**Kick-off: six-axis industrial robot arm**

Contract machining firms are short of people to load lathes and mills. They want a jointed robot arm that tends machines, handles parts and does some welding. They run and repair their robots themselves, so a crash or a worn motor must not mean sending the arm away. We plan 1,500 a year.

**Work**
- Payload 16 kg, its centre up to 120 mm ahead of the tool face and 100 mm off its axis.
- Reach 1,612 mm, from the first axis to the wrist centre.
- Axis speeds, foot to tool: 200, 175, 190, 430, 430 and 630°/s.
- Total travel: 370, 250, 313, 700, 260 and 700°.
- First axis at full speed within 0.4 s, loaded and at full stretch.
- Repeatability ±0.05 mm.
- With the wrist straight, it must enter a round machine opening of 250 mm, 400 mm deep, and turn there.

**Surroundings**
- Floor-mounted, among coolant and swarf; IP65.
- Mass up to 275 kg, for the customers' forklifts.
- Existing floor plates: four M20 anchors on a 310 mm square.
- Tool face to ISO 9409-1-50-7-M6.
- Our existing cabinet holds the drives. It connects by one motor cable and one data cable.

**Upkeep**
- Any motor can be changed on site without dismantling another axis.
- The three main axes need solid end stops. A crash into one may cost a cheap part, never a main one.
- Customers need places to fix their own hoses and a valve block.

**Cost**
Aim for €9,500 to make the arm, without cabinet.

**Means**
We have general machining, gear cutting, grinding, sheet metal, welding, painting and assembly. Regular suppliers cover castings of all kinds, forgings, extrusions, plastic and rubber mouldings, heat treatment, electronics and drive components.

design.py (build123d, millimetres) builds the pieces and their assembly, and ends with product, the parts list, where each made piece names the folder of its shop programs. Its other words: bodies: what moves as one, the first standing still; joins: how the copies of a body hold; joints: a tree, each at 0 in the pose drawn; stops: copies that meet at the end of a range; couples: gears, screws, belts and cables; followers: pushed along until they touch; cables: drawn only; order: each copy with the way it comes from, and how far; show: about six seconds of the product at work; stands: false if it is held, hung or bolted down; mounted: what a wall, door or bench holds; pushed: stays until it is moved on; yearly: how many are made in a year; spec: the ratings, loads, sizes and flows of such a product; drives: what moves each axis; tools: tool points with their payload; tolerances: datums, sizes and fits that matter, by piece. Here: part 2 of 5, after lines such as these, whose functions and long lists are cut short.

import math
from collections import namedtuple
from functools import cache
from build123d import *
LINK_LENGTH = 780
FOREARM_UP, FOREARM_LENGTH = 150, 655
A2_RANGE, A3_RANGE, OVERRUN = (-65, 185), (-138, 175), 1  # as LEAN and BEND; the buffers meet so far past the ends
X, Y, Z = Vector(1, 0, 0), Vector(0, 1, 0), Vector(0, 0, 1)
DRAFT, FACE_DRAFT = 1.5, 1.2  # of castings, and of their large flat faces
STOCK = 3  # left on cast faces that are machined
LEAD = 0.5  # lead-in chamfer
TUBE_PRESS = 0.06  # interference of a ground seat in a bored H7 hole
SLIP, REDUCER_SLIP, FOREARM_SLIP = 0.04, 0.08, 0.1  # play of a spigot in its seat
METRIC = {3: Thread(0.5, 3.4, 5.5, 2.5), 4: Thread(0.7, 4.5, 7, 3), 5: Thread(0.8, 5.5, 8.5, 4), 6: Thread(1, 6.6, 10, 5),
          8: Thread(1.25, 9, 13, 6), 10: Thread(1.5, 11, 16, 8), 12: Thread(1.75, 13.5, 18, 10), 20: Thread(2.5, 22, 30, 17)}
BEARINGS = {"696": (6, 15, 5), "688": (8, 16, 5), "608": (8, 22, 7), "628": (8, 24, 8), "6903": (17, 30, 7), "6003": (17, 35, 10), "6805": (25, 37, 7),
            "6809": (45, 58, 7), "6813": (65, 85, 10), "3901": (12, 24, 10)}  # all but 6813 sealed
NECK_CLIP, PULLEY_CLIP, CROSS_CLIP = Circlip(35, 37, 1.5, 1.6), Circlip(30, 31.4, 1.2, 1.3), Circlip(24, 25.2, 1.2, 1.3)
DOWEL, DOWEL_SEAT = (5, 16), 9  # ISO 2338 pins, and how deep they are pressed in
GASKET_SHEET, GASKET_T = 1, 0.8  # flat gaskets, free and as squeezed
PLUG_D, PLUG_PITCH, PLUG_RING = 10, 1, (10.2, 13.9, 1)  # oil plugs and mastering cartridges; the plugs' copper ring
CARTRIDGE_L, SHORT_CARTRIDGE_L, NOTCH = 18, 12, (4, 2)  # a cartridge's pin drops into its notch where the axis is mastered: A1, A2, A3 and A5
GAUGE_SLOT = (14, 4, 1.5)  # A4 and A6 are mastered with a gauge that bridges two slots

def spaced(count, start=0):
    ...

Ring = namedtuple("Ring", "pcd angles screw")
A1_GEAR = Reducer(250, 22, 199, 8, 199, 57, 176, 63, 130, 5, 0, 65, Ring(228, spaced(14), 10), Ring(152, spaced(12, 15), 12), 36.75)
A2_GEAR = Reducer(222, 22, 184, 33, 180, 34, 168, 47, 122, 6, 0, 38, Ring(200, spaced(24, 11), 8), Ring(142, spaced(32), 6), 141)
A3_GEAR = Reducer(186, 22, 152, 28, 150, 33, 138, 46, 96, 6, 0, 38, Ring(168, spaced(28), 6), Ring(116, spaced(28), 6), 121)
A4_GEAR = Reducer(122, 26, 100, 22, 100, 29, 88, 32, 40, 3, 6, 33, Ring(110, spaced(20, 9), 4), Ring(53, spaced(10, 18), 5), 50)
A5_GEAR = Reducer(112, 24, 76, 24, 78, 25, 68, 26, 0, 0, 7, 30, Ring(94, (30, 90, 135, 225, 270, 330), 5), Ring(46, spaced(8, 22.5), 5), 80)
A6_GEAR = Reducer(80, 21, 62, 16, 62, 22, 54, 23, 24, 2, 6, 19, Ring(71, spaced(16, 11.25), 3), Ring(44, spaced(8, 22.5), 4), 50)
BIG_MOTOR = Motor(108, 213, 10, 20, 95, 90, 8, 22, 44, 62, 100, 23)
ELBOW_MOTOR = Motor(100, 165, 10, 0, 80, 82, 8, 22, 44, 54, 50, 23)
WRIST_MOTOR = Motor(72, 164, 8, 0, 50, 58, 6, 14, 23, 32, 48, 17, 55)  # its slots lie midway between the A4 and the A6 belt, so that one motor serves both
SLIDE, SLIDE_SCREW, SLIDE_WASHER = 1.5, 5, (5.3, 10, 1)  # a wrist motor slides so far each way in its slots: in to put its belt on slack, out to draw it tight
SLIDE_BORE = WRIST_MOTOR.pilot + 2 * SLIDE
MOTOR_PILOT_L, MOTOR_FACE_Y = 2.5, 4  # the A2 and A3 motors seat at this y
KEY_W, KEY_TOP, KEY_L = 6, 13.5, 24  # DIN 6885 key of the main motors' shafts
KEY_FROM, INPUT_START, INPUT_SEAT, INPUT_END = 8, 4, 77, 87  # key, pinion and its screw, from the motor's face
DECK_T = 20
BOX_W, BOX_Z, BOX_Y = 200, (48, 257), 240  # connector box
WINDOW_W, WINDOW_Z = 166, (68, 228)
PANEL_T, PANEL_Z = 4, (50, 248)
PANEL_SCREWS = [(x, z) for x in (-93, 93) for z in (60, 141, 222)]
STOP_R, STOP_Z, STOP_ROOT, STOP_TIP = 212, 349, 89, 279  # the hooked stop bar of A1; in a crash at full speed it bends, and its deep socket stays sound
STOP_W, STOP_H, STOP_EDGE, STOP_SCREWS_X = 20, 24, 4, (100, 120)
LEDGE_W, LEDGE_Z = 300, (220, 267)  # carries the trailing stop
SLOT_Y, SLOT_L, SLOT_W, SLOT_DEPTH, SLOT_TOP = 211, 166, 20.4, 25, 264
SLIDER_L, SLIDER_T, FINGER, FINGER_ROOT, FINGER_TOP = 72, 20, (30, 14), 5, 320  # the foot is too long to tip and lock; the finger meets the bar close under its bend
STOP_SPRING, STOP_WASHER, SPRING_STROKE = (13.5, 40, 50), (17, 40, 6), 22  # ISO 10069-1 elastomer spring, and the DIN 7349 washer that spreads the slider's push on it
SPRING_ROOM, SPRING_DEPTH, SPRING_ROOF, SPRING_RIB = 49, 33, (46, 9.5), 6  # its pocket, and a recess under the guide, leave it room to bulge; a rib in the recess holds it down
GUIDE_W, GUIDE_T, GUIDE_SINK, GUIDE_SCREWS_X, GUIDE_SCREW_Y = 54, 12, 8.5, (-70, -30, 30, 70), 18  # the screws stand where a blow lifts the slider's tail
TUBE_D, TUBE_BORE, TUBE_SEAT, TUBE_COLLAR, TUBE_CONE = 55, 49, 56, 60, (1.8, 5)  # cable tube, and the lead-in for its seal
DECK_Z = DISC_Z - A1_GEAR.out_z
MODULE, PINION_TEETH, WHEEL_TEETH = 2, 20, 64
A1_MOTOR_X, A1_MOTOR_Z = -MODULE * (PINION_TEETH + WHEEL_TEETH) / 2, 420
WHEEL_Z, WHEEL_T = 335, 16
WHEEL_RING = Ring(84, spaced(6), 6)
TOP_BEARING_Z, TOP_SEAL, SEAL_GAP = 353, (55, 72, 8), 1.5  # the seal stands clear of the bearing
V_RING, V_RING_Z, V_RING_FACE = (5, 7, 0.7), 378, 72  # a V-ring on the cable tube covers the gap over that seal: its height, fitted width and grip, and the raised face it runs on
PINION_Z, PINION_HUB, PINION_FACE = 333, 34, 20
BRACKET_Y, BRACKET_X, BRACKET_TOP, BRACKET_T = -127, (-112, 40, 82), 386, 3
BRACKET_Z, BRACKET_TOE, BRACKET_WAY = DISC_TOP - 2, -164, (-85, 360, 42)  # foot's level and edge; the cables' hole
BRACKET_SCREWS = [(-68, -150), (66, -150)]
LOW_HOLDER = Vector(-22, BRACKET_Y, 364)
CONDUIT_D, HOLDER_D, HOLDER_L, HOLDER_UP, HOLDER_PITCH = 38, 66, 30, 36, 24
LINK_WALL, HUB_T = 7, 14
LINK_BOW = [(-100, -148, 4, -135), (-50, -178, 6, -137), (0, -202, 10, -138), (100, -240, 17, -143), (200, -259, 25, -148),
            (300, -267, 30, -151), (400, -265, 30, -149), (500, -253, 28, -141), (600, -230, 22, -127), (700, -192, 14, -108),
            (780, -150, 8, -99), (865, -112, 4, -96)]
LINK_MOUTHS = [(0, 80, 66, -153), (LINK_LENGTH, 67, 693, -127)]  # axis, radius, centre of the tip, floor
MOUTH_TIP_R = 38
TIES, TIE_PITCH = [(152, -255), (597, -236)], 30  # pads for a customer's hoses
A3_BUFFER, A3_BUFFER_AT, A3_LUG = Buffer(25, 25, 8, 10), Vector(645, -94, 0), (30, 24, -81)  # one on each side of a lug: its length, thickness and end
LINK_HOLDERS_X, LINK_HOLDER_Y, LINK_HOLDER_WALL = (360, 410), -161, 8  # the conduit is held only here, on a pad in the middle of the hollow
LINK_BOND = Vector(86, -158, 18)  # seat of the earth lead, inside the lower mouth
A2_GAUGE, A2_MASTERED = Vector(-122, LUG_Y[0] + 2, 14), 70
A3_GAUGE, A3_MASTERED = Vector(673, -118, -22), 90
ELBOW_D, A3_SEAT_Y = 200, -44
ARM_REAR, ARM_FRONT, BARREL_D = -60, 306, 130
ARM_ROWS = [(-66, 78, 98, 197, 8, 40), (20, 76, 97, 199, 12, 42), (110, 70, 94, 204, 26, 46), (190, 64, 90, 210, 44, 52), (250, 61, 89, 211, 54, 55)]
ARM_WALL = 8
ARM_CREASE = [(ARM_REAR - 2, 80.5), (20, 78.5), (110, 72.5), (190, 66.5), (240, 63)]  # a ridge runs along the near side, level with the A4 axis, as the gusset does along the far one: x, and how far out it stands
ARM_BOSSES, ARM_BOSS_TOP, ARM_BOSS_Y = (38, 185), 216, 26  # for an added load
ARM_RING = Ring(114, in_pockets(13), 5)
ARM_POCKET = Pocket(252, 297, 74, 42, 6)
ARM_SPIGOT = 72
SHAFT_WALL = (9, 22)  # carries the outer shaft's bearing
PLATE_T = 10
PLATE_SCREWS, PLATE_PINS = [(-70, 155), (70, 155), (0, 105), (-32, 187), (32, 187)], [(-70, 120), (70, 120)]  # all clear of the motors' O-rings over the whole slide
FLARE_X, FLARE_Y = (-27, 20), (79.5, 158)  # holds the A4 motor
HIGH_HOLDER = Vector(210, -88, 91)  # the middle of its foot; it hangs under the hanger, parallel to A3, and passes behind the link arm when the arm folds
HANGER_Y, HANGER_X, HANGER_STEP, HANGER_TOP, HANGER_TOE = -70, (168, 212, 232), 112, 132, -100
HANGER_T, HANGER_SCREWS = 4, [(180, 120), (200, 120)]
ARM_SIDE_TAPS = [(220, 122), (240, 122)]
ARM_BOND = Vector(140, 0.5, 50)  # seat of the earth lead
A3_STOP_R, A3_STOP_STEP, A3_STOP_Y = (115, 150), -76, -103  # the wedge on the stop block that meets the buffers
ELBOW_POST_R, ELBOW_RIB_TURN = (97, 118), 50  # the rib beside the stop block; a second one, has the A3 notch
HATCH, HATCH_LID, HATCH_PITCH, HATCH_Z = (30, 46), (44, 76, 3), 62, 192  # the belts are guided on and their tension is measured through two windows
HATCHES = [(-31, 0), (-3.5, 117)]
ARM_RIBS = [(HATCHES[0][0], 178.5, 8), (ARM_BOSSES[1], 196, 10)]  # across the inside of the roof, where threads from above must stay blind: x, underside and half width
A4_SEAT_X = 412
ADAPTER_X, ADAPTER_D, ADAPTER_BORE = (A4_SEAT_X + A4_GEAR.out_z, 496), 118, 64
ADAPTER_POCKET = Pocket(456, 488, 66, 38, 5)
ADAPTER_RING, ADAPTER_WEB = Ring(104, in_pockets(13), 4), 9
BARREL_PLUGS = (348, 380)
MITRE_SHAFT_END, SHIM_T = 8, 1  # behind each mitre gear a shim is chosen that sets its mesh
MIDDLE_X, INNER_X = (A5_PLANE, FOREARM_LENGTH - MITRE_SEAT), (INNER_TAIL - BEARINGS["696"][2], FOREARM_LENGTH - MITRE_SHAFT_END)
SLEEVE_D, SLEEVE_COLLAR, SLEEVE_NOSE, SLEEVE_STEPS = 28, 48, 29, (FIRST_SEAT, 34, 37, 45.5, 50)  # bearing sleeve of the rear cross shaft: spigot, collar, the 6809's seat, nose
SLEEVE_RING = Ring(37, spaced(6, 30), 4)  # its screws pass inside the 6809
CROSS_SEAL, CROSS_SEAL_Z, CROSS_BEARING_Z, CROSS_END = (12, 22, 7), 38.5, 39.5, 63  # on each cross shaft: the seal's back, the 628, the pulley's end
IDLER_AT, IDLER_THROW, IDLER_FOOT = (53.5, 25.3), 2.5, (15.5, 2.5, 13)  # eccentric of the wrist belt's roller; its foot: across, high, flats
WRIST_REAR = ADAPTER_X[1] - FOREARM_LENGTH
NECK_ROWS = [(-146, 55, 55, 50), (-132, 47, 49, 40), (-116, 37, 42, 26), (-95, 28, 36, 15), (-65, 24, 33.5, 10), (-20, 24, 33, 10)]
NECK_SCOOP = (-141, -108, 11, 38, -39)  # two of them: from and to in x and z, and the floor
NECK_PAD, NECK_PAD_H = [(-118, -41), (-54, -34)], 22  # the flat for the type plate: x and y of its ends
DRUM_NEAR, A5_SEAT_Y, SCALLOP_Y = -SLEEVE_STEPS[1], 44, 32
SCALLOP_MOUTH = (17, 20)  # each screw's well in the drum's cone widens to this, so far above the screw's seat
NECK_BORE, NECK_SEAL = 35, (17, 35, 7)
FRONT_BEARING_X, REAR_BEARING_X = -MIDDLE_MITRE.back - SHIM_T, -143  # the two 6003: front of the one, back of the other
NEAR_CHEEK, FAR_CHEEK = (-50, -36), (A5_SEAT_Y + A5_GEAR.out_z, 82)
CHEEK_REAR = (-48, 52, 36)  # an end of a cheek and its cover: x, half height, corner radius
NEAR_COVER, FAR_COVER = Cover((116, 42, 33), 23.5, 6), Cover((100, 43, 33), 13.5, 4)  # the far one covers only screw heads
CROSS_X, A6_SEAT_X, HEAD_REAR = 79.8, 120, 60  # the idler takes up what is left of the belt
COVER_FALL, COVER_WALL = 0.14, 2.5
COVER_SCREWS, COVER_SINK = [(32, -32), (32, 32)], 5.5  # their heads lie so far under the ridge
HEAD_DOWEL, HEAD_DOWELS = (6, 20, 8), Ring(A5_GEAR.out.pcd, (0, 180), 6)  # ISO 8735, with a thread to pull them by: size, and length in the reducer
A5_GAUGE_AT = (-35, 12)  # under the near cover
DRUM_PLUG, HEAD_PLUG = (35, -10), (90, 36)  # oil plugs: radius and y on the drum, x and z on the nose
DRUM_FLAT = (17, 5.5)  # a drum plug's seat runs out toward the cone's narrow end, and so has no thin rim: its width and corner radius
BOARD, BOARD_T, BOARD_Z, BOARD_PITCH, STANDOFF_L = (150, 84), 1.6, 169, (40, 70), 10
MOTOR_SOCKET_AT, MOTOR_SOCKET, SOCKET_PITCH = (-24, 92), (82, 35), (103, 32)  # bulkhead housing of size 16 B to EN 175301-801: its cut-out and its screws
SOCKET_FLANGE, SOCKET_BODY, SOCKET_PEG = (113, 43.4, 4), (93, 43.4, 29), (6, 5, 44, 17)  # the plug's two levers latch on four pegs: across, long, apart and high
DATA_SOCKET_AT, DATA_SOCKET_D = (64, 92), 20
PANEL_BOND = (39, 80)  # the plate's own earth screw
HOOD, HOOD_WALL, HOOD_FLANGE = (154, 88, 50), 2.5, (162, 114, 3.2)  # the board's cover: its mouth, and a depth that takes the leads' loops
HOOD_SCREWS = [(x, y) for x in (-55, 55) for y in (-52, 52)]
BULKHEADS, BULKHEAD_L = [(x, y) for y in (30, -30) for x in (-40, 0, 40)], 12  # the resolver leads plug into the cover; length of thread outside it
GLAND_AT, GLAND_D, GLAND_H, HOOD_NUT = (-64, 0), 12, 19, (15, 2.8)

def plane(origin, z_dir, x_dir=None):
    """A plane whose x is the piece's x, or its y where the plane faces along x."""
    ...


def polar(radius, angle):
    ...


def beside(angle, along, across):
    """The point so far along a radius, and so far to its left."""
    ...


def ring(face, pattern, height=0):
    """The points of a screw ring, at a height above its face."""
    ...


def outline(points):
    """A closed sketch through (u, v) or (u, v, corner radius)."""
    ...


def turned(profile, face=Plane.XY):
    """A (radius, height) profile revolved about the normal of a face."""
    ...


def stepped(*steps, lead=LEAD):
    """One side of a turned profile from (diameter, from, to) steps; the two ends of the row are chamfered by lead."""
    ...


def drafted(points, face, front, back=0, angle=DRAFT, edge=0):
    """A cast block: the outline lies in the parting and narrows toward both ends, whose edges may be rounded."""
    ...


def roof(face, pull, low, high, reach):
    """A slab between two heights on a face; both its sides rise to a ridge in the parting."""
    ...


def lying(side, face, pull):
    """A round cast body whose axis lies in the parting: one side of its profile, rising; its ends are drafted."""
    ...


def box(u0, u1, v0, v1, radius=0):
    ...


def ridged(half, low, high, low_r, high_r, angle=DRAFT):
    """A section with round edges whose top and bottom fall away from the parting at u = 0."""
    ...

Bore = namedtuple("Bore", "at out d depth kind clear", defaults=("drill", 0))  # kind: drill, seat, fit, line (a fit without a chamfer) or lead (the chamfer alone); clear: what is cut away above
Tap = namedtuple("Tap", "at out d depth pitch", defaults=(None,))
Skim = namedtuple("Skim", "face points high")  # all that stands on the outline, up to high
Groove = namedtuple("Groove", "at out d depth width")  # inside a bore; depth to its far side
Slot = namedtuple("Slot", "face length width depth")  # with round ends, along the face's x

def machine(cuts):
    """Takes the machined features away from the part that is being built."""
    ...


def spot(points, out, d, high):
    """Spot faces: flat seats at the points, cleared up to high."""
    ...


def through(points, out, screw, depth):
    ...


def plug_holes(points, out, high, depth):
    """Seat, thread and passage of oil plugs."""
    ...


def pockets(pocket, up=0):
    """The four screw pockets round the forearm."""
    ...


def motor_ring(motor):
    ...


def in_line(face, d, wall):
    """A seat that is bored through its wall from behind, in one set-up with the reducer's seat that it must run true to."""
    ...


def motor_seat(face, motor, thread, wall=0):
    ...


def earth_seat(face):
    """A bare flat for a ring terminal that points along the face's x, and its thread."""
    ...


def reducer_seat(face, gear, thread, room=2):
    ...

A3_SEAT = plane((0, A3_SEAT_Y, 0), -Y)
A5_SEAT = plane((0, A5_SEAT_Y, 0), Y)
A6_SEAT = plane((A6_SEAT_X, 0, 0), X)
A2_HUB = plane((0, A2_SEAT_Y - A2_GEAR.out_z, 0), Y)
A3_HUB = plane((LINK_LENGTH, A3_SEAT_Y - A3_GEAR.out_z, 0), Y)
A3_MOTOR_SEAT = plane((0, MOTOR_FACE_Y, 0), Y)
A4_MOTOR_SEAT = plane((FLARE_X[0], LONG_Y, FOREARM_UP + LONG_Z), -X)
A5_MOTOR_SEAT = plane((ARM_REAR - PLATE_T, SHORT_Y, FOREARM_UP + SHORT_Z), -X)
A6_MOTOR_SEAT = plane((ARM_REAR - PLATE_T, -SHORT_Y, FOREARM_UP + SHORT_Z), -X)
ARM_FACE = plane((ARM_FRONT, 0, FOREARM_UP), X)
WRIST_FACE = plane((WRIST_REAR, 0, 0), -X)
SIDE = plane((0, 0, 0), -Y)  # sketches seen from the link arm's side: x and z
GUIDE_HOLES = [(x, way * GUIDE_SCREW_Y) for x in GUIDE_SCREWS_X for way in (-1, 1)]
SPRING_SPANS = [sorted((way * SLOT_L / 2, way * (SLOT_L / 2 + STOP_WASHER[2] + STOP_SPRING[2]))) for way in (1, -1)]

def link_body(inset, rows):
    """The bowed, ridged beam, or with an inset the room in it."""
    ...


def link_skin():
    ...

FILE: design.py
@cache
def link_core():
    with BuildPart() as core:
        add(link_body(LINK_WALL, LINK_BOW[2:-1]))
        for x, r, tip, floor in LINK_MOUTHS:
            turn = math.degrees(math.acos((r - MOUTH_TIP_R) / (tip - x)))
            (u, v), way = polar(1, turn), math.copysign(1, tip - x)
            with BuildSketch(SIDE.offset(-floor)):
                with BuildLine():
                    big = ThreePointArc((x + r * u, r * v), (x - way * r, 0), (x + r * u, -r * v))
                    small = ThreePointArc((tip + MOUTH_TIP_R * u, MOUTH_TIP_R * v), (tip + way * MOUTH_TIP_R, 0), (tip + MOUTH_TIP_R * u, -MOUTH_TIP_R * v))
                    Line(big @ 0, small @ 0)
                    Line(big @ 1, small @ 1)
                make_face()
            add(extrude(amount=130, dir=-Y, mode=Mode.PRIVATE) & roof(SIDE.offset(-floor).shift_origin((x, floor, 0)), Z, -9, 120, 90))
        start, end = LINK_HOLDERS_X[0] - HOLDER_L / 2, LINK_HOLDERS_X[1] + HOLDER_L / 2  # the holders' pad, with a ramp at each end
        extrude(outline([(start - 30, -140), (start, LINK_HOLDER_Y), (end, LINK_HOLDER_Y), (end + 30, -140)]), amount=60, both=True, mode=Mode.SUBTRACT)
        add(drafted(box(LINK_BOND.X - 12, LINK_BOND.X + 8, LINK_BOND.Y - 4, -135, 3), Plane.XY.offset(80), 0, 88 - LINK_BOND.Z), mode=Mode.SUBTRACT)  # rib for the earth screw
        for (_, r, _, _), hub, gear in zip(LINK_MOUTHS, (A2_HUB, A3_HUB), (A2_GEAR, A3_GEAR)):
            bore = gear.pilot_d / 2 - STOCK
            add(lying([(r - 1.5, -50), (r - 1.5, -HUB_T - STOCK), (bore, -HUB_T - STOCK), (bore, 40)], hub, Z))
    return core.part


LINK_HOLDER_SCREWS = [Vector(x, LINK_HOLDER_Y + LINK_HOLDER_WALL, way * HOLDER_PITCH / 2) for x in LINK_HOLDERS_X for way in (-1, 1)]
LINK_CUTS = [
    *[cut for hub, gear, mouth in zip((A2_HUB, A3_HUB), (A2_GEAR, A3_GEAR), LINK_MOUTHS) for cut in (
        spot([hub.origin], Y, 2 * mouth[1] + 14, 7),
        Bore([hub.origin], Y, gear.pilot_d, HUB_T + STOCK + 1, "fit"),
        through(ring(hub, gear.out), Y, gear.out.screw, HUB_T + 1),
        spot([hub.origin - Y * HUB_T], -Y, 2 * mouth[1] - 5, STOCK + 1))],
    *[cut for x, top in TIES for cut in (Skim(SIDE.offset(-top), box(x - 22, x + 22, -28, 28), 3),
                                         Tap([Vector(x, top, z) for z in (-TIE_PITCH / 2, TIE_PITCH / 2)], -Y, 6, 18))],
    spot([A2_GAUGE], -Y, 16, 4),
    Tap([A2_GAUGE], -Y, PLUG_D, 24, PLUG_PITCH),
    spot([A3_GAUGE], -Y, 14, 6),
    spot([LINK_BOND], -Y, 17, 6),
    spot(LINK_HOLDER_SCREWS, Y, 14, 8),
    through(LINK_HOLDER_SCREWS, Y, 6, LINK_HOLDER_WALL + 1),
    Tap([A3_GAUGE], -Y, PLUG_D, SHORT_CARTRIDGE_L + 1, PLUG_PITCH),
]
A3_BUFFER_SEATS = [plane(A3_BUFFER_AT + way * A3_LUG[1] / 2, way) for way in (Z, -Z)]
LINK_JIG = [Tap([A3_BUFFER_SEATS[0].origin], Z, A3_BUFFER.stud, A3_LUG[1] + 2.5), Tap([LINK_BOND], -Y, 6, 10)]


def make_link_arm():
    with BuildPart() as link:
        add(link_skin())
        add(link_core(), mode=Mode.SUBTRACT)
        machine([*LINK_CUTS, *LINK_JIG])
    return link.part


# ================================================================ arm housing
FOREARM = plane((0, 0, FOREARM_UP), X)
A3_NOTCH = beside(A3_MASTERED, A3_GAUGE.X - LINK_LENGTH, A3_GAUGE.Z)


def a3_wedge():
    """Its two flanks lie flat on the buffers' tips when A3 overruns."""
    tip = A3_LUG[1] / 2 + A3_BUFFER.length + A3_BUFFER_AT.Y * math.tan(math.radians(DRAFT))
    folded, back = 180 + A3_RANGE[1] + OVERRUN, 180 + A3_RANGE[0] - OVERRUN
    return [(*beside(angle, r, way * tip), 3.5) for angle, way, radii in ((folded, 1, A3_STOP_R), (back, -1, A3_STOP_R[::-1])) for r in radii]


@cache
def arm_skin():
    r = BARREL_D / 2
    with BuildPart() as skin:
        loft([Plane.YZ.offset(x) * outline(ridged(*row)) for x, *row in ARM_ROWS])
        extrude(Plane.XY * outline([(ARM_REAR - 5, 0), (ARM_REAR - 2.5, 100), (300, 100), (300, -100), (ARM_REAR - 2.5, -100)]), amount=300, mode=Mode.INTERSECT)
        add(lying([(52, 198), (r, 246, 40), (r, ARM_FRONT + 2)], FOREARM, Y))
        fillet(skin.edges(Select.NEW), 6)
        add(turned([(0, -MOTOR_FACE_Y - 7), (88, -MOTOR_FACE_Y - 2.5, 5), (ELBOW_D / 2 + 1, 0), (ELBOW_D / 2 - 1, -A3_SEAT_Y + 2), (0, -A3_SEAT_Y + 7)], SIDE))
        add(drafted([(-58, 70, 14), (60, -20, 20), (120, -4, 14), (170, 16, 20), (181, 118, 12), (-58, 118, 12)], SIDE, 34, 2, 3, 8))  # web from the elbow to the arm
        add(drafted(box(-46, 50, 80, 112, 4), SIDE, -A3_SEAT_Y - 1))
        add(drafted([(104, 6, 7), (150, 8, 10), (152, 54, 20), (124, 85, 10), (86, 59, 7)], SIDE, -A3_STOP_STEP, 1, 2, 3))  # stop block of A3
        fillet(skin.edges(Select.NEW), 5)
        add(drafted(a3_wedge(), SIDE, -A3_STOP_Y))
        for angle, half, height in ((ELBOW_RIB_TURN, 9, -A3_STOP_STEP), (math.degrees(math.atan2(*A3_NOTCH[::-1])), 11, 2.5 - A3_STOP_Y)):
            add(drafted([(*beside(angle, r, t), 3.5) for r, t in box(*ELBOW_POST_R, -half, half)], SIDE, height, 2))
        add(drafted(box(166, 252, 108, 134, 8), SIDE, -HANGER_Y - HANGER_T + 2))  # pad of the conduit holder
        for x in ARM_BOSSES:
            with BuildSketch(Plane.XY.offset(FOREARM_UP + 30)):
                add(outline([(x - 12, 0), (x - 11, 38, 10), (x + 11, 38, 10), (x + 12, 0), (x + 11, -38, 10), (x - 11, -38, 10)]))
            add(extrude(amount=45, mode=Mode.PRIVATE) & roof(plane((x, 0, 0), Z), Y, 0, ARM_BOSS_TOP + 1.5, 40))
            fillet(skin.edges(Select.NEW), 5)
        # belt tunnel and seat of the A4 motor
        add(drafted(box(FLARE_X[0] - 6, FLARE_X[1] + 3, -197, -113, 10), plane((0, 10, 0), Y), FLARE_Y[1] - 10, angle=1.2, edge=3))
        fillet(skin.edges(Select.NEW), 5)
        loft([plane((0, y, 0), Y) * outline(box(0, x, -FOREARM_UP - t, -FOREARM_UP + t, 3)) for y, x, t in ((50, 130, 7), (FLARE_Y[1] - 6, 18, 4))])
        fillet(skin.edges(Select.NEW), 4)
        loft([Plane.YZ.offset(x) * outline([(less - out, FOREARM_UP + z) for less, z in ((12, -26), (4, -26), (0, 0), (6, 22), (12, 22))]) for x, out in ARM_CREASE], ruled=True)
    return skin.part


@cache
def arm_cores():
    with BuildPart() as room:
        loft([Plane.YZ.offset(x) * outline(ridged(half, low, high, 20, 24)) for x, half, low, high in ((-105, 59, 113, 181), (SHAFT_WALL[0] - STOCK, 61, 112, 183))])
        add(roof(FOREARM, Y, -100, 20, 70), mode=Mode.INTERSECT)
        add(drafted(box(FLARE_X[0] + 8, FLARE_X[1] - 8, -180.5, -119, 6), plane((0, 40, 0), Y), FLARE_Y[1] - 48, angle=1.2))
        add(lying([(15, 0), (15, 200), (32, 215), (32, 350)], FOREARM, Y))
        loft([Plane.YZ.offset(x) * outline(ridged(half - wall, low + wall, high - wall, low_r, high_r - wall))
              for (x, half, low, high, low_r, high_r), wall in (((SHAFT_WALL[1], *ARM_ROWS[1][1:]), ARM_WALL), (ARM_ROWS[2], ARM_WALL), (ARM_ROWS[3], ARM_WALL + 1),
                                                                ((238, 61, 89, 211, 34, 55), 21))])
        for x, z, half in ARM_RIBS:
            add(drafted([(x - half - 10, z + 10), (x - half, z, 5), (x + half, z, 5), (x + half + 10, z + 10)], SIDE, 60, 60, -DRAFT), mode=Mode.SUBTRACT)
    with BuildPart() as elbow_room:
        bore = ELBOW_MOTOR.pilot / 2 - STOCK
        add(turned([(0, -40), (bore - 1.5, -40), (bore, 0), (bore, 12, 3), (73, 13, 4), (73, 43), (71.5, 85), (0, 90)], SIDE))
    return [room.part, elbow_room.part]


ARM_PLUGS = [Vector(x, MOTOR_FACE_Y, 0) for x in (-64, 64)]
HATCH_SEATS = [plane((x, y, HATCH_Z), Z) for x, y in HATCHES]
HATCH_SCREWS = [(0, way * HATCH_PITCH / 2) for way in (-1, 1)]
BARREL_PIN = Ring(ARM_RING.pcd, (90,), DOWEL[0])  # clocks the barrel
ARM_SIDE = SIDE.offset(-HANGER_Y - HANGER_T)
ARM_BOND_SEAT = plane(ARM_BOND, Y, -Z)
A3_ROOM = 6  # for oil, behind the reducer
ARM_CUTS = [
    Skim(SIDE.offset(-A3_STOP_Y), box(A3_NOTCH[0] - 22, A3_NOTCH[0] + 22, A3_NOTCH[1] - 22, A3_NOTCH[1] + 22), 3),
    Bore([SIDE.offset(-A3_STOP_Y).from_local_coords(A3_NOTCH)], -Y, *NOTCH),
    spot([A3_SEAT.origin], -Y, ELBOW_D + 2, A3_SEAT_Y - A3_STOP_Y + 1),
    *reducer_seat(A3_SEAT, A3_GEAR, 16, A3_ROOM),
    Skim(ARM_SIDE, box(160, 258, 102, 140), 3),
    Tap([ARM_SIDE.from_local_coords(p) for p in HANGER_SCREWS], -Y, 8, 14),
    Tap([ARM_SIDE.from_local_coords(p) for p in ARM_SIDE_TAPS], -Y, 6, 10),
    spot([A3_MOTOR_SEAT.origin], Y, 154, 8),
    *motor_seat(A3_MOTOR_SEAT, ELBOW_MOTOR, 17, MOTOR_FACE_Y - A3_SEAT_Y - A3_GEAR.body_l - A3_ROOM),
    *earth_seat(ARM_BOND_SEAT),
    Tap(ARM_PLUGS, Y, PLUG_D, 16, PLUG_PITCH),
    Skim(plane((ARM_REAR, 0, FOREARM_UP), -X), box(-86, 86, -56, 60), 6),
    Tap([Vector(ARM_REAR, y, z) for y, z in PLATE_SCREWS], -X, 5, 14),
    Bore([Vector(ARM_REAR, y, z) for y, z in PLATE_PINS], -X, DOWEL[0], DOWEL_SEAT + 1, "fit"),
    spot([Vector(SHAFT_WALL[0], 0, FOREARM_UP)], -X, 56, STOCK + 1),
    Bore([Vector(SHAFT_WALL[0], 0, FOREARM_UP)], -X, BEARINGS["6805"][1], BEARINGS["6805"][2] + 1, "fit"),  # the bearing floats: the A4 reducer holds the shaft lengthwise
    Bore([Vector(SHAFT_WALL[0], 0, FOREARM_UP)], -X, 33, 16, "seat"),
    Skim(plane((FLARE_X[0], 0, FOREARM_UP), -X), box(FLARE_Y[0], FLARE_Y[1] + 12, -60, 50), 13),
    Bore([A4_MOTOR_SEAT.origin], -X, SLIDE_BORE, 11, "seat"),
    Tap(ring(A4_MOTOR_SEAT, motor_ring(WRIST_MOTOR)), -X, SLIDE_SCREW, 14),
    Skim(ARM_FACE, box(-70, 70, -70, 70), 7),
    Bore([ARM_FACE.origin], X, ARM_SPIGOT, 5, "fit"),
    through(ring(ARM_FACE, ARM_RING), X, ARM_RING.screw, ARM_FRONT - ARM_POCKET.end + 1),
    Bore(ring(ARM_FACE, BARREL_PIN), X, DOWEL[0], DOWEL_SEAT + 1, "fit"),
    *[Skim(plane((x, 0, ARM_BOSS_TOP), Z), box(-18, 18, -44, 44), 3) for x in ARM_BOSSES],
    Tap([Vector(x, y, ARM_BOSS_TOP) for x in ARM_BOSSES for y in (-ARM_BOSS_Y, ARM_BOSS_Y)], Z, 8, 12),
    *[cut for seat in HATCH_SEATS for cut in (
        Skim(seat, box(-HATCH_LID[0] / 2 - 1, HATCH_LID[0] / 2 + 1, -HATCH_LID[1] / 2 - 1, HATCH_LID[1] / 2 + 1, 5), 8),
        Skim(seat.offset(-17), box(-HATCH[0] / 2, HATCH[0] / 2, -HATCH[1] / 2, HATCH[1] / 2, 5), 17),
        Tap([seat.from_local_coords(p) for p in HATCH_SCREWS], Z, 5, 8))],
    *pockets(ARM_POCKET, FOREARM_UP),
]


def make_arm_housing():
    with BuildPart() as arm:
        add(arm_skin())
        add(arm_cores(), mode=Mode.SUBTRACT)
        machine(ARM_CUTS)
    return arm.part


PLATE_OUTLINE = [(-78, 99, 8), (78, 99, 8), (78, 196, 38), (-78, 196, 38)]
PLATE_BACK = ARM_REAR - PLATE_T
PLATE_CUTS = [
    Bore([A5_MOTOR_SEAT.origin, A6_MOTOR_SEAT.origin], -X, SLIDE_BORE, PLATE_T + 1, "seat"),
    Tap(ring(A5_MOTOR_SEAT, motor_ring(WRIST_MOTOR)) + ring(A6_MOTOR_SEAT, motor_ring(WRIST_MOTOR)), -X, SLIDE_SCREW, PLATE_T + 2),
    through([Vector(PLATE_BACK, y, z) for y, z in PLATE_SCREWS], -X, 5, PLATE_T + 1),
    Bore([Vector(PLATE_BACK, y, z) for y, z in PLATE_SCREWS], -X, 9.5, 5.5, "seat"),
    Bore([Vector(PLATE_BACK, y, z) for y, z in PLATE_PINS], -X, DOWEL[0] + 0.05, PLATE_T + 1, "fit"),
    Bore([Vector(ARM_REAR, 0, FOREARM_UP)], X, BEARINGS["696"][1], ARM_REAR - INNER_X[0] + 1.5, "fit"),  # the bearing floats: the 688 holds the inner shaft lengthwise
]


def make_motor_plate():
    with BuildPart() as plate:
        extrude(Plane.YZ.offset(PLATE_BACK) * outline(PLATE_OUTLINE), amount=PLATE_T)
        machine(PLATE_CUTS)
    return plate.part


def hatch_outline():
    with BuildSketch() as lid:
        RectangleRounded(*HATCH_LID[:2], 5)
        with Locations(*HATCH_SCREWS):
            Circle(METRIC[5].clear / 2, mode=Mode.SUBTRACT)
    return lid.sketch


def make_belt_cover():
    with BuildPart() as cover:
        extrude(hatch_outline(), amount=HATCH_LID[2])
    return cover.part


def make_belt_cover_gasket():
    with BuildPart() as gasket:
        with BuildSketch():
            add(hatch_outline())
            RectangleRounded(*HATCH, 5, mode=Mode.SUBTRACT)
        extrude(amount=GASKET_SHEET)
    return gasket.part


# ================================================================ forearm: gear barrel, along z, and adapter, along x
BARREL_L, SPIGOT_R = A4_SEAT_X - ARM_FRONT, (ARM_SPIGOT - FOREARM_SLIP) / 2
BARREL_OUT = [(SPIGOT_R - LEAD, -4), (SPIGOT_R, -4 + LEAD), (SPIGOT_R, 0), (BARREL_D / 2 - 1, 0), (BARREL_D / 2, 1),
              (BARREL_D / 2, 22), (BARREL_D / 2 - 1, 26), (BARREL_D / 2 - 1, 84), (A4_GEAR.od / 2 + 1, 90), (A4_GEAR.od / 2 + 1, BARREL_L - 1), (A4_GEAR.od / 2, BARREL_L)]
BARREL_IN = [(A4_GEAR.body_d / 2 + LEAD, BARREL_L), (A4_GEAR.body_d / 2, BARREL_L - LEAD), (A4_GEAR.body_d / 2, BARREL_L - 25)]
BARREL_PORTS = [Vector(0, -61, x - ARM_FRONT) for x in BARREL_PLUGS]
BARREL_ROOM = [(47, BARREL_L - 25), (47, BARREL_L - 27), (50, 72), (50, 28), (29, 10), (29, -4)]  # as cast; the wall is thick enough to feed the ring at the reducer's seat
BARREL_CUTS = [
    Tap(ring(Plane.XY, ARM_RING), -Z, ARM_RING.screw, 13),
    Tap(ring(Plane.XY, A4_GEAR.case, BARREL_L), Z, A4_GEAR.case.screw, 11),
    Bore(ring(Plane.XY, BARREL_PIN), -Z, DOWEL[0] + 0.05, DOWEL_SEAT, "fit"),
    spot(BARREL_PORTS, -Y, 16, 4),
    Tap(BARREL_PORTS, -Y, PLUG_D, 15, PLUG_PITCH),
    Slot(plane((0, A4_GEAR.od / 2 + 1, BARREL_L - 4), Y, Z), *GAUGE_SLOT),
]


def make_gear_barrel():
    with BuildPart() as barrel:
        add(turned(BARREL_OUT + BARREL_IN + BARREL_ROOM))
        machine(BARREL_CUTS)
    return barrel.part


ADAPTER_OUT = [(ADAPTER_D / 2 - 1, ADAPTER_X[0]), (ADAPTER_D / 2, ADAPTER_X[0] + 1), (ADAPTER_D / 2, ADAPTER_X[1] - LEAD), (ADAPTER_D / 2 - LEAD, ADAPTER_X[1]),
               (SPIGOT_R, ADAPTER_X[1]), (SPIGOT_R, ADAPTER_X[1] + 3 - LEAD), (SPIGOT_R - LEAD, ADAPTER_X[1] + 3)]
ADAPTER_IN = stepped((A4_GEAR.pilot_d, ADAPTER_X[0], ADAPTER_X[0] + ADAPTER_WEB), (ADAPTER_BORE, ADAPTER_X[0] + ADAPTER_WEB, ADAPTER_X[1] + 3), lead=-LEAD)
WRIST_PIN = Ring(ADAPTER_RING.pcd, (90,), DOWEL[0])  # clocks the wrist
WRIST_PIN_AT = ring(plane((0, 0, 0), X), WRIST_PIN)[0]

ADAPTER_CUTS = [
    Bore([WRIST_PIN_AT + X * ADAPTER_X[1]], X, DOWEL[0], DOWEL_SEAT + 1, "fit"),
    Slot(plane((ADAPTER_X[0] + 4, 0, ADAPTER_D / 2), Z), *GAUGE_SLOT),
    through(ring(plane((ADAPTER_X[0], 0, 0), -X), A4_GEAR.out), -X, A4_GEAR.out.screw, ADAPTER_WEB + 1),
    through(ring(plane((ADAPTER_X[1], 0, 0), X), ADAPTER_RING), X, ADAPTER_RING.screw, ADAPTER_X[1] - ADAPTER_POCKET.end + 1),
    *pockets(ADAPTER_POCKET),
]


def make_wrist_adapter():
    with BuildPart() as adapter:
        add(turned(ADAPTER_OUT + ADAPTER_IN[::-1], plane((0, 0, 0), X)))
        machine(ADAPTER_CUTS)
    return adapter.part


# ================================================================ wrist body
@cache
def wrist_skin():
    r, drum = ADAPTER_D / 2, A5_GEAR.od / 2
    with BuildPart() as skin:
        loft([Plane((x, 0, 0), x_dir=Z, z_dir=X) * outline(ridged(high, -wide, wide, edge, edge, 2)) for x, high, wide, edge in NECK_ROWS])
        add(lying([(r, WRIST_REAR - 1.5), (r, -143, 3), (36, -128)], plane((0, 0, 0), X), Z))
        fillet(skin.edges(Select.NEW), 3)
        add(lying([(28, DRUM_NEAR - 1.5), (35, DRUM_NEAR + 3, 4), (37.5, -14, 40), (45, 6, 30), (drum, 19, 10), (drum, A5_SEAT_Y + 1.5)], plane((0, 0, 0), Y), Z))
        fillet(skin.edges(Select.NEW), 3)
        add(drafted([*NECK_PAD, *[(x, -28) for x, _ in NECK_PAD[::-1]]], Plane.XY, NECK_PAD_H / 2, NECK_PAD_H / 2))
        add(drafted(box(A5_GAUGE_AT[0] - 6, -18, DRUM_NEAR - 2.5, -22, 3), Plane.XY, A5_GAUGE_AT[1] + 6, 2))  # pad for the A5 notch
    return skin.part


@cache
def wrist_cores():
    with BuildPart() as core:
        add(lying([(19, -18), (22, -15), (24, 20), (35, 23), (35, 80)], plane((0, 0, 0), Y), Z))
        add(lying([(14.5, WRIST_REAR - 35), (14.5, -10)], plane((0, 0, 0), X), Z))
    return [core.part]


SLEEVE_SEAT = plane(Y * DRUM_NEAR, -Y)
SCALLOPS = ring(A5_SEAT, A5_GEAR.case, SCALLOP_Y - A5_SEAT_Y)
DRUM_PLUGS = [plane(way * DRUM_PLUG[0] + Y * DRUM_PLUG[1], way, Y) for way in (Z, X)]
WRIST_CUTS = [
    Skim(WRIST_FACE, box(-64, 64, -64, 64), 6),
    Bore([WRIST_FACE.origin], -X, ARM_SPIGOT, 3.5, "fit"),
    Bore([WRIST_FACE.origin + X * 3.5], -X, NECK_BORE, FRONT_BEARING_X - WRIST_REAR - 3.5, "fit"),
    Bore([X * FRONT_BEARING_X], -X, 32.5, -FRONT_BEARING_X - 12, "seat"),
    Groove([WRIST_FACE.origin], -X, NECK_CLIP.groove, REAR_BEARING_X - SHIM_T - WRIST_REAR, NECK_CLIP.width),
    Bore([WRIST_PIN_AT + X * WRIST_REAR], -X, DOWEL[0] + 0.05, DOWEL_SEAT, "fit"),
    Tap(ring(WRIST_FACE, ADAPTER_RING), -X, ADAPTER_RING.screw, 9),
    Skim(A5_SEAT, box(-60, 60, -60, 60), 6),
    Bore([A5_SEAT.origin], Y, A5_GEAR.body_d, A5_GEAR.body_l + 1, "fit"),
    through(ring(A5_SEAT, A5_GEAR.case), Y, A5_GEAR.case.screw, A5_SEAT_Y - SCALLOP_Y + 1),
    spot([SLEEVE_SEAT.origin], -Y, 94, 4),
    *in_line(SLEEVE_SEAT, SLEEVE_D, 18),
    Tap(ring(SLEEVE_SEAT, SLEEVE_RING), -Y, SLEEVE_RING.screw, 10),
    Bore([SLEEVE_SEAT.from_local_coords(A5_GAUGE_AT)], -Y, *NOTCH),
    *[cut for seat in DRUM_PLUGS for cut in (Skim(seat, box(DRUM_NEAR - DRUM_PLUG[1] - DRUM_FLAT[1], DRUM_FLAT[0] / 2, -DRUM_FLAT[0] / 2, DRUM_FLAT[0] / 2, DRUM_FLAT[1]), 10),
                                             *plug_holes([seat.origin], seat.z_dir, 0, 16)[1:])],
    spot([p - Y * SCALLOP_MOUTH[1] for p in SCALLOPS], -Y, SCALLOP_MOUTH[0], 42),
    spot(SCALLOPS, -Y, 12.5, SCALLOP_MOUTH[1]),
    *[Skim(SIDE.offset(-NECK_SCOOP[4]), box(*NECK_SCOOP[:2], *sorted((way * NECK_SCOOP[2], way * NECK_SCOOP[3])), 6), 22) for way in (1, -1)],
]


def make_wrist_body():
    with BuildPart() as wrist:
        add(wrist_skin())
        add(wrist_cores(), mode=Mode.SUBTRACT)
        machine(WRIST_CUTS)
    return wrist.part


# ================================================================ swivel head and its covers
def cheek_outline(cover, inset=0):
    (x0, h0, r0), (x1, h1, r1) = CHEEK_REAR, cover.front
    return [(x0 + inset, inset - h0, r0 - inset), (x1 - inset, inset - h1, r1 - inset), (x1 - inset, h1 - inset, r1 - inset), (x0 + inset, h0 - inset, r0 - inset)]


@cache
def head_skin():
    nose = A6_GEAR.od / 2
    with BuildPart() as skin:
        for cover, y0, y1 in ((NEAR_COVER, NEAR_CHEEK[0] - STOCK, NEAR_CHEEK[1]), (FAR_COVER, FAR_CHEEK[0] + 1.5, FAR_CHEEK[1] + STOCK)):
            edge = cheek_outline(cover)
            ridged_cheek = [*edge[:2], (edge[1][0] + 1.2, 0), *edge[2:], (edge[0][0] - 1.2, 0)]
            with BuildPart() as cheek:
                extrude(SIDE * outline(ridged_cheek), amount=90, both=True)
                extrude(Plane.YZ.offset(-60) * outline([(y0, 0), (y0 + 1.6, 60), (y1 - 1.6, 60), (y1, 0), (y1 - 1.6, -60), (y0 + 1.6, -60)]), amount=200, mode=Mode.INTERSECT)
        add(lying([(32, FAR_CHEEK[0] - 1.5), (35, FAR_CHEEK[0] + 4)], plane((0, 0, 0), Y), Z))  # seat on the A5 reducer
        add(lying([(23, HEAD_REAR), (nose, 82, 14), (nose, A6_SEAT_X + 1.5)], plane((0, 0, 0), X), Z))
        extrude(plane((0, NEAR_CHEEK[1] - 4, 0), Y, Z) * outline([(0, HEAD_REAR + 1), (27, HEAD_REAR + 3, 6), (24, 96, 12), (0, 99), (-24, 96, 12), (-27, HEAD_REAR + 3, 6)]),
                amount=FAR_CHEEK[0] - NEAR_CHEEK[1] + 9)  # bridge between the cheeks
    return skin.part


@cache
def head_cores():
    return [lying([(11, 71), (13, 73), (14, 104), (28, 107), (28, 165)], plane((0, 0, 0), X), Z)]


NEAR_FACE, FAR_FACE = plane((0, NEAR_CHEEK[0], 0), -Y), plane((0, FAR_CHEEK[1], 0), Y)
CROSS_SEAT, IDLER_SEAT, A5_GAUGE = (NEAR_FACE.from_local_coords(p) for p in ((CROSS_X, 0), IDLER_AT, A5_GAUGE_AT))
CROSS_CLIP_Z = CROSS_BEARING_Z + BEARINGS["628"][2]
HEAD_PLUGS = [plane((HEAD_PLUG[0], 0, HEAD_PLUG[1]), Z), FAR_FACE.shift_origin((CROSS_X, FAR_CHEEK[1], 0))]
HEAD_CUTS = [
    *[cut for face in (NEAR_FACE, FAR_FACE) for cut in (Skim(face, box(-52, 121, -55, 55), STOCK + 1),
                                                        Tap([face.from_local_coords(p) for p in COVER_SCREWS], face.z_dir, 6, 16))],
    Bore([NEAR_FACE.origin], -Y, BEARINGS["6809"][1], 15, "fit"),  # right through: the bearing floats, for the A5 reducer holds the head lengthwise
    Tap([IDLER_SEAT], -Y, 4, 9),
    Tap([A5_GAUGE], -Y, PLUG_D, 16, PLUG_PITCH),
    Bore([CROSS_SEAT], -Y, BEARINGS["628"][1], -NEAR_CHEEK[0] - CROSS_BEARING_Z, "fit"),
    Bore([Vector(CROSS_X, -CROSS_BEARING_Z, 0)], -Y, BEARINGS["608"][1], CROSS_BEARING_Z - 11, "fit"),
    Groove([CROSS_SEAT], -Y, CROSS_CLIP.groove, -NEAR_CHEEK[0] - CROSS_CLIP_Z, CROSS_CLIP.width),
    through(ring(FAR_FACE, A5_GEAR.out), Y, A5_GEAR.out.screw, 16),
    Bore(ring(FAR_FACE, HEAD_DOWELS), Y, HEAD_DOWEL[0], 16, "fit"),
    *plug_holes([HEAD_PLUGS[0].origin], Z, 6, 24),
    *plug_holes([HEAD_PLUGS[1].origin], Y, 0, FAR_CHEEK[1] - 12)[1:],
    Slot(plane((A6_SEAT_X - 4, 0, A6_GEAR.od / 2), Z), *GAUGE_SLOT),
    Skim(A6_SEAT, box(-44, 44, -44, 44), 5),
    *reducer_seat(A6_SEAT, A6_GEAR, 9, 1),
    Bore([A6_SEAT.origin], X, 32, 53, "seat"),
    Skim(plane((0, 0, -36), Z), box(-56, 48, FAR_CHEEK[0] - 30, FAR_CHEEK[0], 11), 95),
]


def make_swivel_head():
    with BuildPart() as head:
        add(head_skin())
        add(head_cores(), mode=Mode.SUBTRACT)
        machine(HEAD_CUTS)
    return head.part


def cover_form(size, inset):
    """A cover's outside, or with an inset its hollow: drafted sides under a ridged roof."""
    top = size.high - inset
    with BuildPart() as form:
        add(drafted(cheek_outline(size, inset), Plane.XY, size.high + 1, angle=3))
        extrude(Plane.YZ.offset(-60) * outline([(-60, -1), (60, -1), (60, top - 60 * COVER_FALL), (0, top), (-60, top - 60 * COVER_FALL)]), amount=200, mode=Mode.INTERSECT)
        fillet([e for e in form.edges() if e.bounding_box().min.Z > 1 and abs(e.center().Y) > 0.1], size.edge - inset)
    return form.part


@cache
def cover_hollow(size):
    with BuildPart() as hollow:
        add(cover_form(size, COVER_WALL))
        for x, y in COVER_SCREWS:
            add(turned([(0, 0), (6, 0), (7, size.high - 10.5), (9.5, size.high), (0, size.high)], plane((x, y, 0), Z)), mode=Mode.SUBTRACT)
    return hollow.part


def head_cover(size):
    head = size.high - COVER_SINK
    with BuildPart() as cover:
        add(cover_form(size, 0))
        add(cover_hollow(size), mode=Mode.SUBTRACT)
        with Locations(*COVER_SCREWS):  # cored and countersunk
            add(turned([(0, 0), (3.3, 0), (3.9, head - 2.85), (6.75, head), (7, size.high), (0, size.high)]), mode=Mode.SUBTRACT)
    return cover.part


def head_gasket(size):
    with BuildPart() as gasket:
        with BuildSketch():
            add(outline(cheek_outline(size)))
            add(outline(cheek_outline(size, 6)), mode=Mode.SUBTRACT)
            for x, y in COVER_SCREWS:
                add(outline(box(x - 7, x + 7, y * 0.78, y * 1.36)))
            with Locations(*COVER_SCREWS):
                Circle(METRIC[6].clear / 2, mode=Mode.SUBTRACT)
        extrude(amount=GASKET_SHEET)
    return gasket.part


def make_side_cover():
    return head_cover(NEAR_COVER)


def make_far_cover():
    return head_cover(FAR_COVER)


def make_cover_gasket():
    return head_gasket(NEAR_COVER)


def make_far_cover_gasket():
    return head_gasket(FAR_COVER)


# ================================================================ A1: tube, gears and stops
TUBE_Z = (DECK_Z - DECK_T - 5, DECK_Z - DECK_T, DECK_Z - A1_GEAR.pilot_l - 1, V_RING_Z + V_RING[1] + TUBE_CONE[1])
TUBE_OUT = [*stepped((TUBE_COLLAR, *TUBE_Z[:2]), (TUBE_SEAT + TUBE_PRESS, *TUBE_Z[1:3]), (TUBE_D, *TUBE_Z[2:]))[:-2],
            (TUBE_D / 2, TUBE_Z[3] - TUBE_CONE[1]), (TUBE_D / 2 - TUBE_CONE[0], TUBE_Z[3])]
TUBE_IN = stepped((TUBE_BORE, TUBE_Z[0], TUBE_Z[3]), lead=-LEAD)


def make_cable_tube():
    with BuildPart() as tube:
        add(turned(TUBE_OUT + TUBE_IN[::-1]))
    return tube.part


BACKLASH = 0.08


def tooth_gap(teeth, module=1.0, shown=5):
    """One side of an involute tooth gap about the x axis, as (radius, angle) from the root to past the tip."""
    pitch = module * teeth / 2
    base, root = pitch * math.cos(math.radians(20)), pitch - 1.25 * module
    involute = lambda r: math.tan(math.acos(base / r)) - math.acos(base / r)
    start = max(base, root + 0.3 * module)
    radii = [start + (pitch + 1.1 * module - start) * k / (shown - 1) for k in range(shown)]
    flank = [(r, (math.pi * module + BACKLASH * module) / (4 * pitch) - involute(pitch) + involute(r)) for r in radii]
    return [(root, flank[0][1] - 0.18 * module / root), *flank]


def cut_teeth(teeth, low, width):
    """Cuts the gaps of a spur gear, with a tooth on the x axis."""
    side = [(r * math.cos(a), r * math.sin(a)) for r, a in tooth_gap(teeth, MODULE)]
    with BuildSketch(mode=Mode.PRIVATE) as gap:
        with BuildLine():
            flank = Spline(*side[1:])
            Line(side[0], side[1])
            mirror(about=Plane.XZ)
            for x, y in (side[0], side[-1]):
                Line((x, y), (x, -y))
        make_face()
    extrude(Sketch([Pos(0, 0, low) * Rot(0, 0, a) * gap.face() for a in spaced(teeth, 180 / teeth)]), amount=width, dir=Z, mode=Mode.SUBTRACT)


PINION_TOP = A1_MOTOR_Z - INPUT_START
PINION_OUT = stepped((MODULE * (PINION_TEETH + 2), PINION_Z, PINION_Z + PINION_FACE), (PINION_HUB, PINION_Z + PINION_FACE, PINION_TOP))
PINION_IN = stepped((14.5, PINION_Z, A1_MOTOR_Z - INPUT_SEAT), (METRIC[8].clear, A1_MOTOR_Z - INPUT_SEAT, A1_MOTOR_Z - BIG_MOTOR.shaft_l),
                    (BIG_MOTOR.shaft_d + 0.02, A1_MOTOR_Z - BIG_MOTOR.shaft_l, PINION_TOP), lead=-LEAD)
KEYWAY_L, KEYWAY_TOP = 31, KEY_TOP + 0.3


def make_a1_pinion():
    with BuildPart() as pinion:
        add(turned(PINION_OUT + PINION_IN[::-1]))
        cut_teeth(PINION_TEETH, PINION_Z, PINION_FACE)
        extrude(Plane.XY.offset(PINION_TOP - KEYWAY_L) * outline(box(0, KEYWAY_TOP, -KEY_W / 2, KEY_W / 2)), amount=KEYWAY_L, mode=Mode.SUBTRACT)
    return pinion.part


WHEEL_OUT = stepped((MODULE * (WHEEL_TEETH + 2), WHEEL_Z, WHEEL_Z + WHEEL_T), (70, WHEEL_Z + WHEEL_T, TOP_BEARING_Z))
WHEEL_IN = stepped((A1_GEAR.bore + 0.02, WHEEL_Z, TOP_BEARING_Z), lead=-LEAD)
WHEEL_SCREWS = ring(Plane.XY, WHEEL_RING, WHEEL_Z + WHEEL_T)
WHEEL_CUTS = [through(WHEEL_SCREWS, Z, WHEEL_RING.screw, WHEEL_T + 1), Bore(WHEEL_SCREWS, Z, 11, 6.5, "seat")]


def make_centre_gear():
    with BuildPart() as wheel:
        add(turned(WHEEL_OUT + WHEEL_IN[::-1]))
        machine(WHEEL_CUTS)
        cut_teeth(WHEEL_TEETH, WHEEL_Z, WHEEL_T)
    return wheel.part


STOP_OUTLINE = [(STOP_ROOT, STOP_Z - STOP_H / 2), (STOP_ROOT, STOP_Z + STOP_H / 2), (168, STOP_Z + STOP_H / 2, 40), (STOP_R + STOP_W / 2, 342, 5),
                (STOP_R + STOP_W / 2, STOP_TIP), (STOP_R - STOP_W / 2, STOP_TIP), (STOP_R - STOP_W / 2, 328, 8), (166, STOP_Z - STOP_H / 2, 40)]
STOP_CUTS = [Tap([Vector(x, STOP_Z, STOP_W) for x in STOP_SCREWS_X], Z, 8, STOP_W + 2.5)]


def make_stop_bar():
    with BuildPart() as bar:
        extrude(outline(STOP_OUTLINE), amount=STOP_W)
        chamfer(bar.edges().filter_by(Plane.XY), STOP_EDGE)
        machine(STOP_CUTS)
    return bar.part


SLIDER_H, SLIDER_TOP = SLOT_DEPTH - 0.4, FINGER_TOP - SLOT_TOP + SLOT_DEPTH
SLIDER_SIDE = [(SLIDER_L / 2, 0, 1), (SLIDER_L / 2, SLIDER_H, 1), (FINGER[0] / 2, SLIDER_H, FINGER_ROOT), (FINGER[0] / 2, SLIDER_TOP, 2)]
SLIDER_OUTLINE = SLIDER_SIDE + [(-x, y, radius) for x, y, radius in SLIDER_SIDE[::-1]]
SLIDER_CUTS = [Skim(plane((0, 0, (SLIDER_T + way * FINGER[1]) / 2), Z * way, X * way), box(-SLIDER_L / 2, SLIDER_L / 2, SLIDER_H, SLIDER_TOP + 12), 4) for way in (1, -1)]
SLIDER_TRAVEL = (SLOT_L - SLIDER_L) / 2


def make_trailing_stop():
    with BuildPart() as slider:
        extrude(outline(SLIDER_OUTLINE), amount=SLIDER_T)
        machine(SLIDER_CUTS)
    return slider.part


GUIDE_TOPS = [Vector(*p, GUIDE_T) for p in GUIDE_HOLES]
GUIDE_CUTS = [through(GUIDE_TOPS, Z, 8, GUIDE_T + 1), Bore(GUIDE_TOPS, Z, 14, GUIDE_SINK, "seat"),  # the heads lie flush, for the stop bar passes over them
              *[Skim(plane(Z * depth, -Z), box(*span, *across, 6.5), depth) for span in SPRING_SPANS for depth, across in (
                  (STOP_SPRING[1] - SPRING_DEPTH + 0.2, (-SPRING_ROOF[0] / 2, SPRING_ROOF[0] / 2)),
                  (SPRING_ROOF[1], (-SPRING_ROOF[0] / 2, -SPRING_RIB / 2)), (SPRING_ROOF[1], (SPRING_RIB / 2, SPRING_ROOF[0] / 2)))]]


def guide_blank():
    with BuildSketch() as blank:
        RectangleRounded(LEDGE_W, GUIDE_W, 6)
        RectangleRounded(2 * (SLIDER_TRAVEL + SPRING_STROKE + 1) + FINGER[0], FINGER[1] + 1, 1, mode=Mode.SUBTRACT)
    return blank.sketch


def make_stop_guide():
    with BuildPart() as guide:
        extrude(guide_blank(), amount=GUIDE_T)
        machine(GUIDE_CUTS)
    return guide.part


# ================================================================ sheet pieces and the board
PANEL = plane((0, BOX_Y + GASKET_T, 0), Y, -X)  # its x runs along -x, its y up
BOARD_HOLES = [(x * BOARD_PITCH[0] / 2, y * BOARD_PITCH[1] / 2) for x in (-3, -1, 1, 3) for y in (-1, 1)]
SOCKET_SCREWS = [(MOTOR_SOCKET_AT[0] + x * SOCKET_PITCH[0] / 2, MOTOR_SOCKET_AT[1] + y * SOCKET_PITCH[1] / 2) for x in (-1, 1) for y in (-1, 1)]
STANDOFF_D = 4.2


def panel_outline():
    with BuildSketch() as panel:
        add(outline(box(-BOX_W / 2, BOX_W / 2, *PANEL_Z, 10)))
        with Locations(*PANEL_SCREWS):
            Circle(METRIC[6].clear / 2, mode=Mode.SUBTRACT)
    return panel.sketch


PANEL_CUTS = [Tap([Vector(*p, PANEL_T) for p in SOCKET_SCREWS + [(x, y + BOARD_Z) for x, y in HOOD_SCREWS]], Z, 4, PANEL_T + 2),
              Tap([Vector(*PANEL_BOND, PANEL_T)], Z, 6, PANEL_T + 2),
              Bore([Vector(x, y + BOARD_Z, PANEL_T) for x, y in BOARD_HOLES], Z, STANDOFF_D, PANEL_T + 1)]


def panel_blank():
    with BuildSketch() as blank:
        add(panel_outline())
        with Locations(MOTOR_SOCKET_AT):
            RectangleRounded(*MOTOR_SOCKET, 3, mode=Mode.SUBTRACT)
        with Locations(DATA_SOCKET_AT):
            Circle(DATA_SOCKET_D / 2 + 0.2, mode=Mode.SUBTRACT)
    return blank.sketch


def make_connector_plate():
    with BuildPart() as plate:
        extrude(panel_blank(), amount=PANEL_T)
        machine(PANEL_CUTS)
    return plate.part


def make_plate_gasket():
    with BuildPart() as gasket:
        with BuildSketch():
            add(panel_outline())
            add(outline(box(-WINDOW_W / 2, WINDOW_W / 2, *WINDOW_Z, 12)), mode=Mode.SUBTRACT)
        extrude(amount=GASKET_SHEET)
    return gasket.part


def socket_flange():
    with BuildSketch() as flange:
        RectangleRounded(*SOCKET_FLANGE[:2], 4)
        with Locations(*[(x - MOTOR_SOCKET_AT[0], y - MOTOR_SOCKET_AT[1]) for x, y in SOCKET_SCREWS]):
            Circle(METRIC[4].clear / 2, mode=Mode.SUBTRACT)
    return flange.sketch


def make_socket_gasket():
    with BuildPart() as gasket:
        with BuildSketch():
            add(socket_flange())
            RectangleRounded(*MOTOR_SOCKET, 3, mode=Mode.SUBTRACT)
        extrude(amount=GASKET_SHEET)
    return gasket.part


def hood_mouth(out):
    return box(-HOOD[0] / 2 - out, HOOD[0] / 2 + out, -HOOD[1] / 2 - out, HOOD[1] / 2 + out, 5 + out)


def hood_flange():
    with BuildSketch() as flange:
        RectangleRounded(*HOOD_FLANGE[:2], 12)
        with Locations(*HOOD_SCREWS):
            Circle(METRIC[4].clear / 2, mode=Mode.SUBTRACT)
    return flange.sketch


def hood_hollow():
    return drafted(hood_mouth(0), Plane.XY, HOOD[2] - HOOD_WALL, edge=2)


def make_board_cover():
    with BuildPart() as cover:
        extrude(hood_flange(), amount=HOOD_FLANGE[2])
        add(drafted(hood_mouth(HOOD_WALL), Plane.XY, HOOD[2], edge=2 + HOOD_WALL))
        fillet(cover.edges(Select.NEW), 1)
        add(hood_hollow(), mode=Mode.SUBTRACT)
        with Locations(*BULKHEADS, GLAND_AT):
            Cylinder(GLAND_D / 2 + 0.15, 3 * HOOD[2], mode=Mode.SUBTRACT)
    return cover.part


def make_board_gasket():
    with BuildPart() as gasket:
        with BuildSketch():
            add(hood_flange())
            add(outline(hood_mouth(0)), mode=Mode.SUBTRACT)
        extrude(amount=GASKET_SHEET)
    return gasket.part


def make_resolver_board():
    with BuildPart() as board:
        with BuildSketch():
            RectangleRounded(*BOARD, 2)
            with Locations(*BOARD_HOLES):
                Circle(1.6, mode=Mode.SUBTRACT)
        extrude(amount=BOARD_T)
    return board.part


BRACKET_R = BRACKET_T  # inside radius of its bend
BRACKET_ROOT = (BRACKET_Y - BRACKET_R, BRACKET_Z + BRACKET_T + BRACKET_R)  # the bend's axis
BRACKET_WALL = [(BRACKET_X[0], BRACKET_ROOT[1]), (BRACKET_X[2], BRACKET_ROOT[1]), (BRACKET_X[2], BRACKET_Z + 20, 2), (BRACKET_X[1], BRACKET_Z + 20, 3),
                (BRACKET_X[1], BRACKET_TOP, 3), (BRACKET_X[0], BRACKET_TOP, 3)]
BRACKET_FOOT = [(BRACKET_X[0], BRACKET_ROOT[0]), (BRACKET_X[0], BRACKET_Y - 17, 2), (BRACKET_X[0] + 28, BRACKET_TOE, 5), (BRACKET_X[2], BRACKET_TOE, 5), (BRACKET_X[2], BRACKET_ROOT[0])]
BRACKET_HOLES = [(LOW_HOLDER.X, LOW_HOLDER.Z + way * HOLDER_PITCH / 2, METRIC[6].clear) for way in (-1, 1)] + [BRACKET_WAY]


def make_conduit_bracket():
    with BuildPart() as bracket:
        with BuildSketch(Plane.XY.offset(BRACKET_Z)):
            add(outline(BRACKET_FOOT))
            with Locations(*BRACKET_SCREWS):
                Circle(METRIC[8].clear / 2, mode=Mode.SUBTRACT)
        extrude(amount=BRACKET_T)
        with BuildSketch(SIDE.offset(-BRACKET_Y)):
            add(outline(BRACKET_WALL))
            for x, z, d in BRACKET_HOLES:
                with Locations((x, z)):
                    Circle(d / 2, mode=Mode.SUBTRACT)
        extrude(amount=-BRACKET_T)
        with BuildSketch(plane((BRACKET_X[0], *BRACKET_ROOT), X)):
            Circle(BRACKET_R + BRACKET_T)
            Circle(BRACKET_R, mode=Mode.SUBTRACT)
            Rectangle(10, 10, align=(Align.MIN, Align.MAX), mode=Mode.INTERSECT)
        extrude(amount=BRACKET_X[2] - BRACKET_X[0])
    return bracket.part


HANGER_R = HANGER_T  # inside radius of its bend
HANGER_ROOT = (HANGER_Y - HANGER_R, HIGH_HOLDER.Z + HANGER_T + HANGER_R)  # the bend's axis
HANGER_WALL = [(HANGER_X[0], HANGER_ROOT[1]), (HANGER_X[2], HANGER_ROOT[1]), (HANGER_X[2], HANGER_STEP, 3), (HANGER_X[1], HANGER_STEP, 3),
               (HANGER_X[1], HANGER_TOP, 6), (HANGER_X[0], HANGER_TOP, 6)]
HANGER_FOOT = [(HANGER_X[0], HANGER_ROOT[0]), (HANGER_X[0], HANGER_TOE, 6), (HANGER_X[2], HANGER_TOE, 6), (HANGER_X[2], HANGER_ROOT[0])]
HOLDER_SCREWS = [(HIGH_HOLDER.X + way * HOLDER_PITCH / 2, HIGH_HOLDER.Y) for way in (-1, 1)]


def make_conduit_hanger():
    with BuildPart() as hanger:
        with BuildSketch(Plane.XY.offset(HIGH_HOLDER.Z)):
            add(outline(HANGER_FOOT))
            with Locations(*HOLDER_SCREWS):
                Circle(METRIC[6].clear / 2, mode=Mode.SUBTRACT)
        extrude(amount=HANGER_T)
        with BuildSketch(ARM_SIDE):
            add(outline(HANGER_WALL))
            with Locations(*HANGER_SCREWS):
                Circle(METRIC[8].clear / 2, mode=Mode.SUBTRACT)
        extrude(amount=HANGER_T)
        with BuildSketch(plane((HANGER_X[0], *HANGER_ROOT), X)):
            Circle(HANGER_R + HANGER_T)
            Circle(HANGER_R, mode=Mode.SUBTRACT)
            Rectangle(10, 10, align=(Align.MIN, Align.MAX), mode=Mode.INTERSECT)
        extrude(amount=HANGER_X[2] - HANGER_X[0])
    return hanger.part
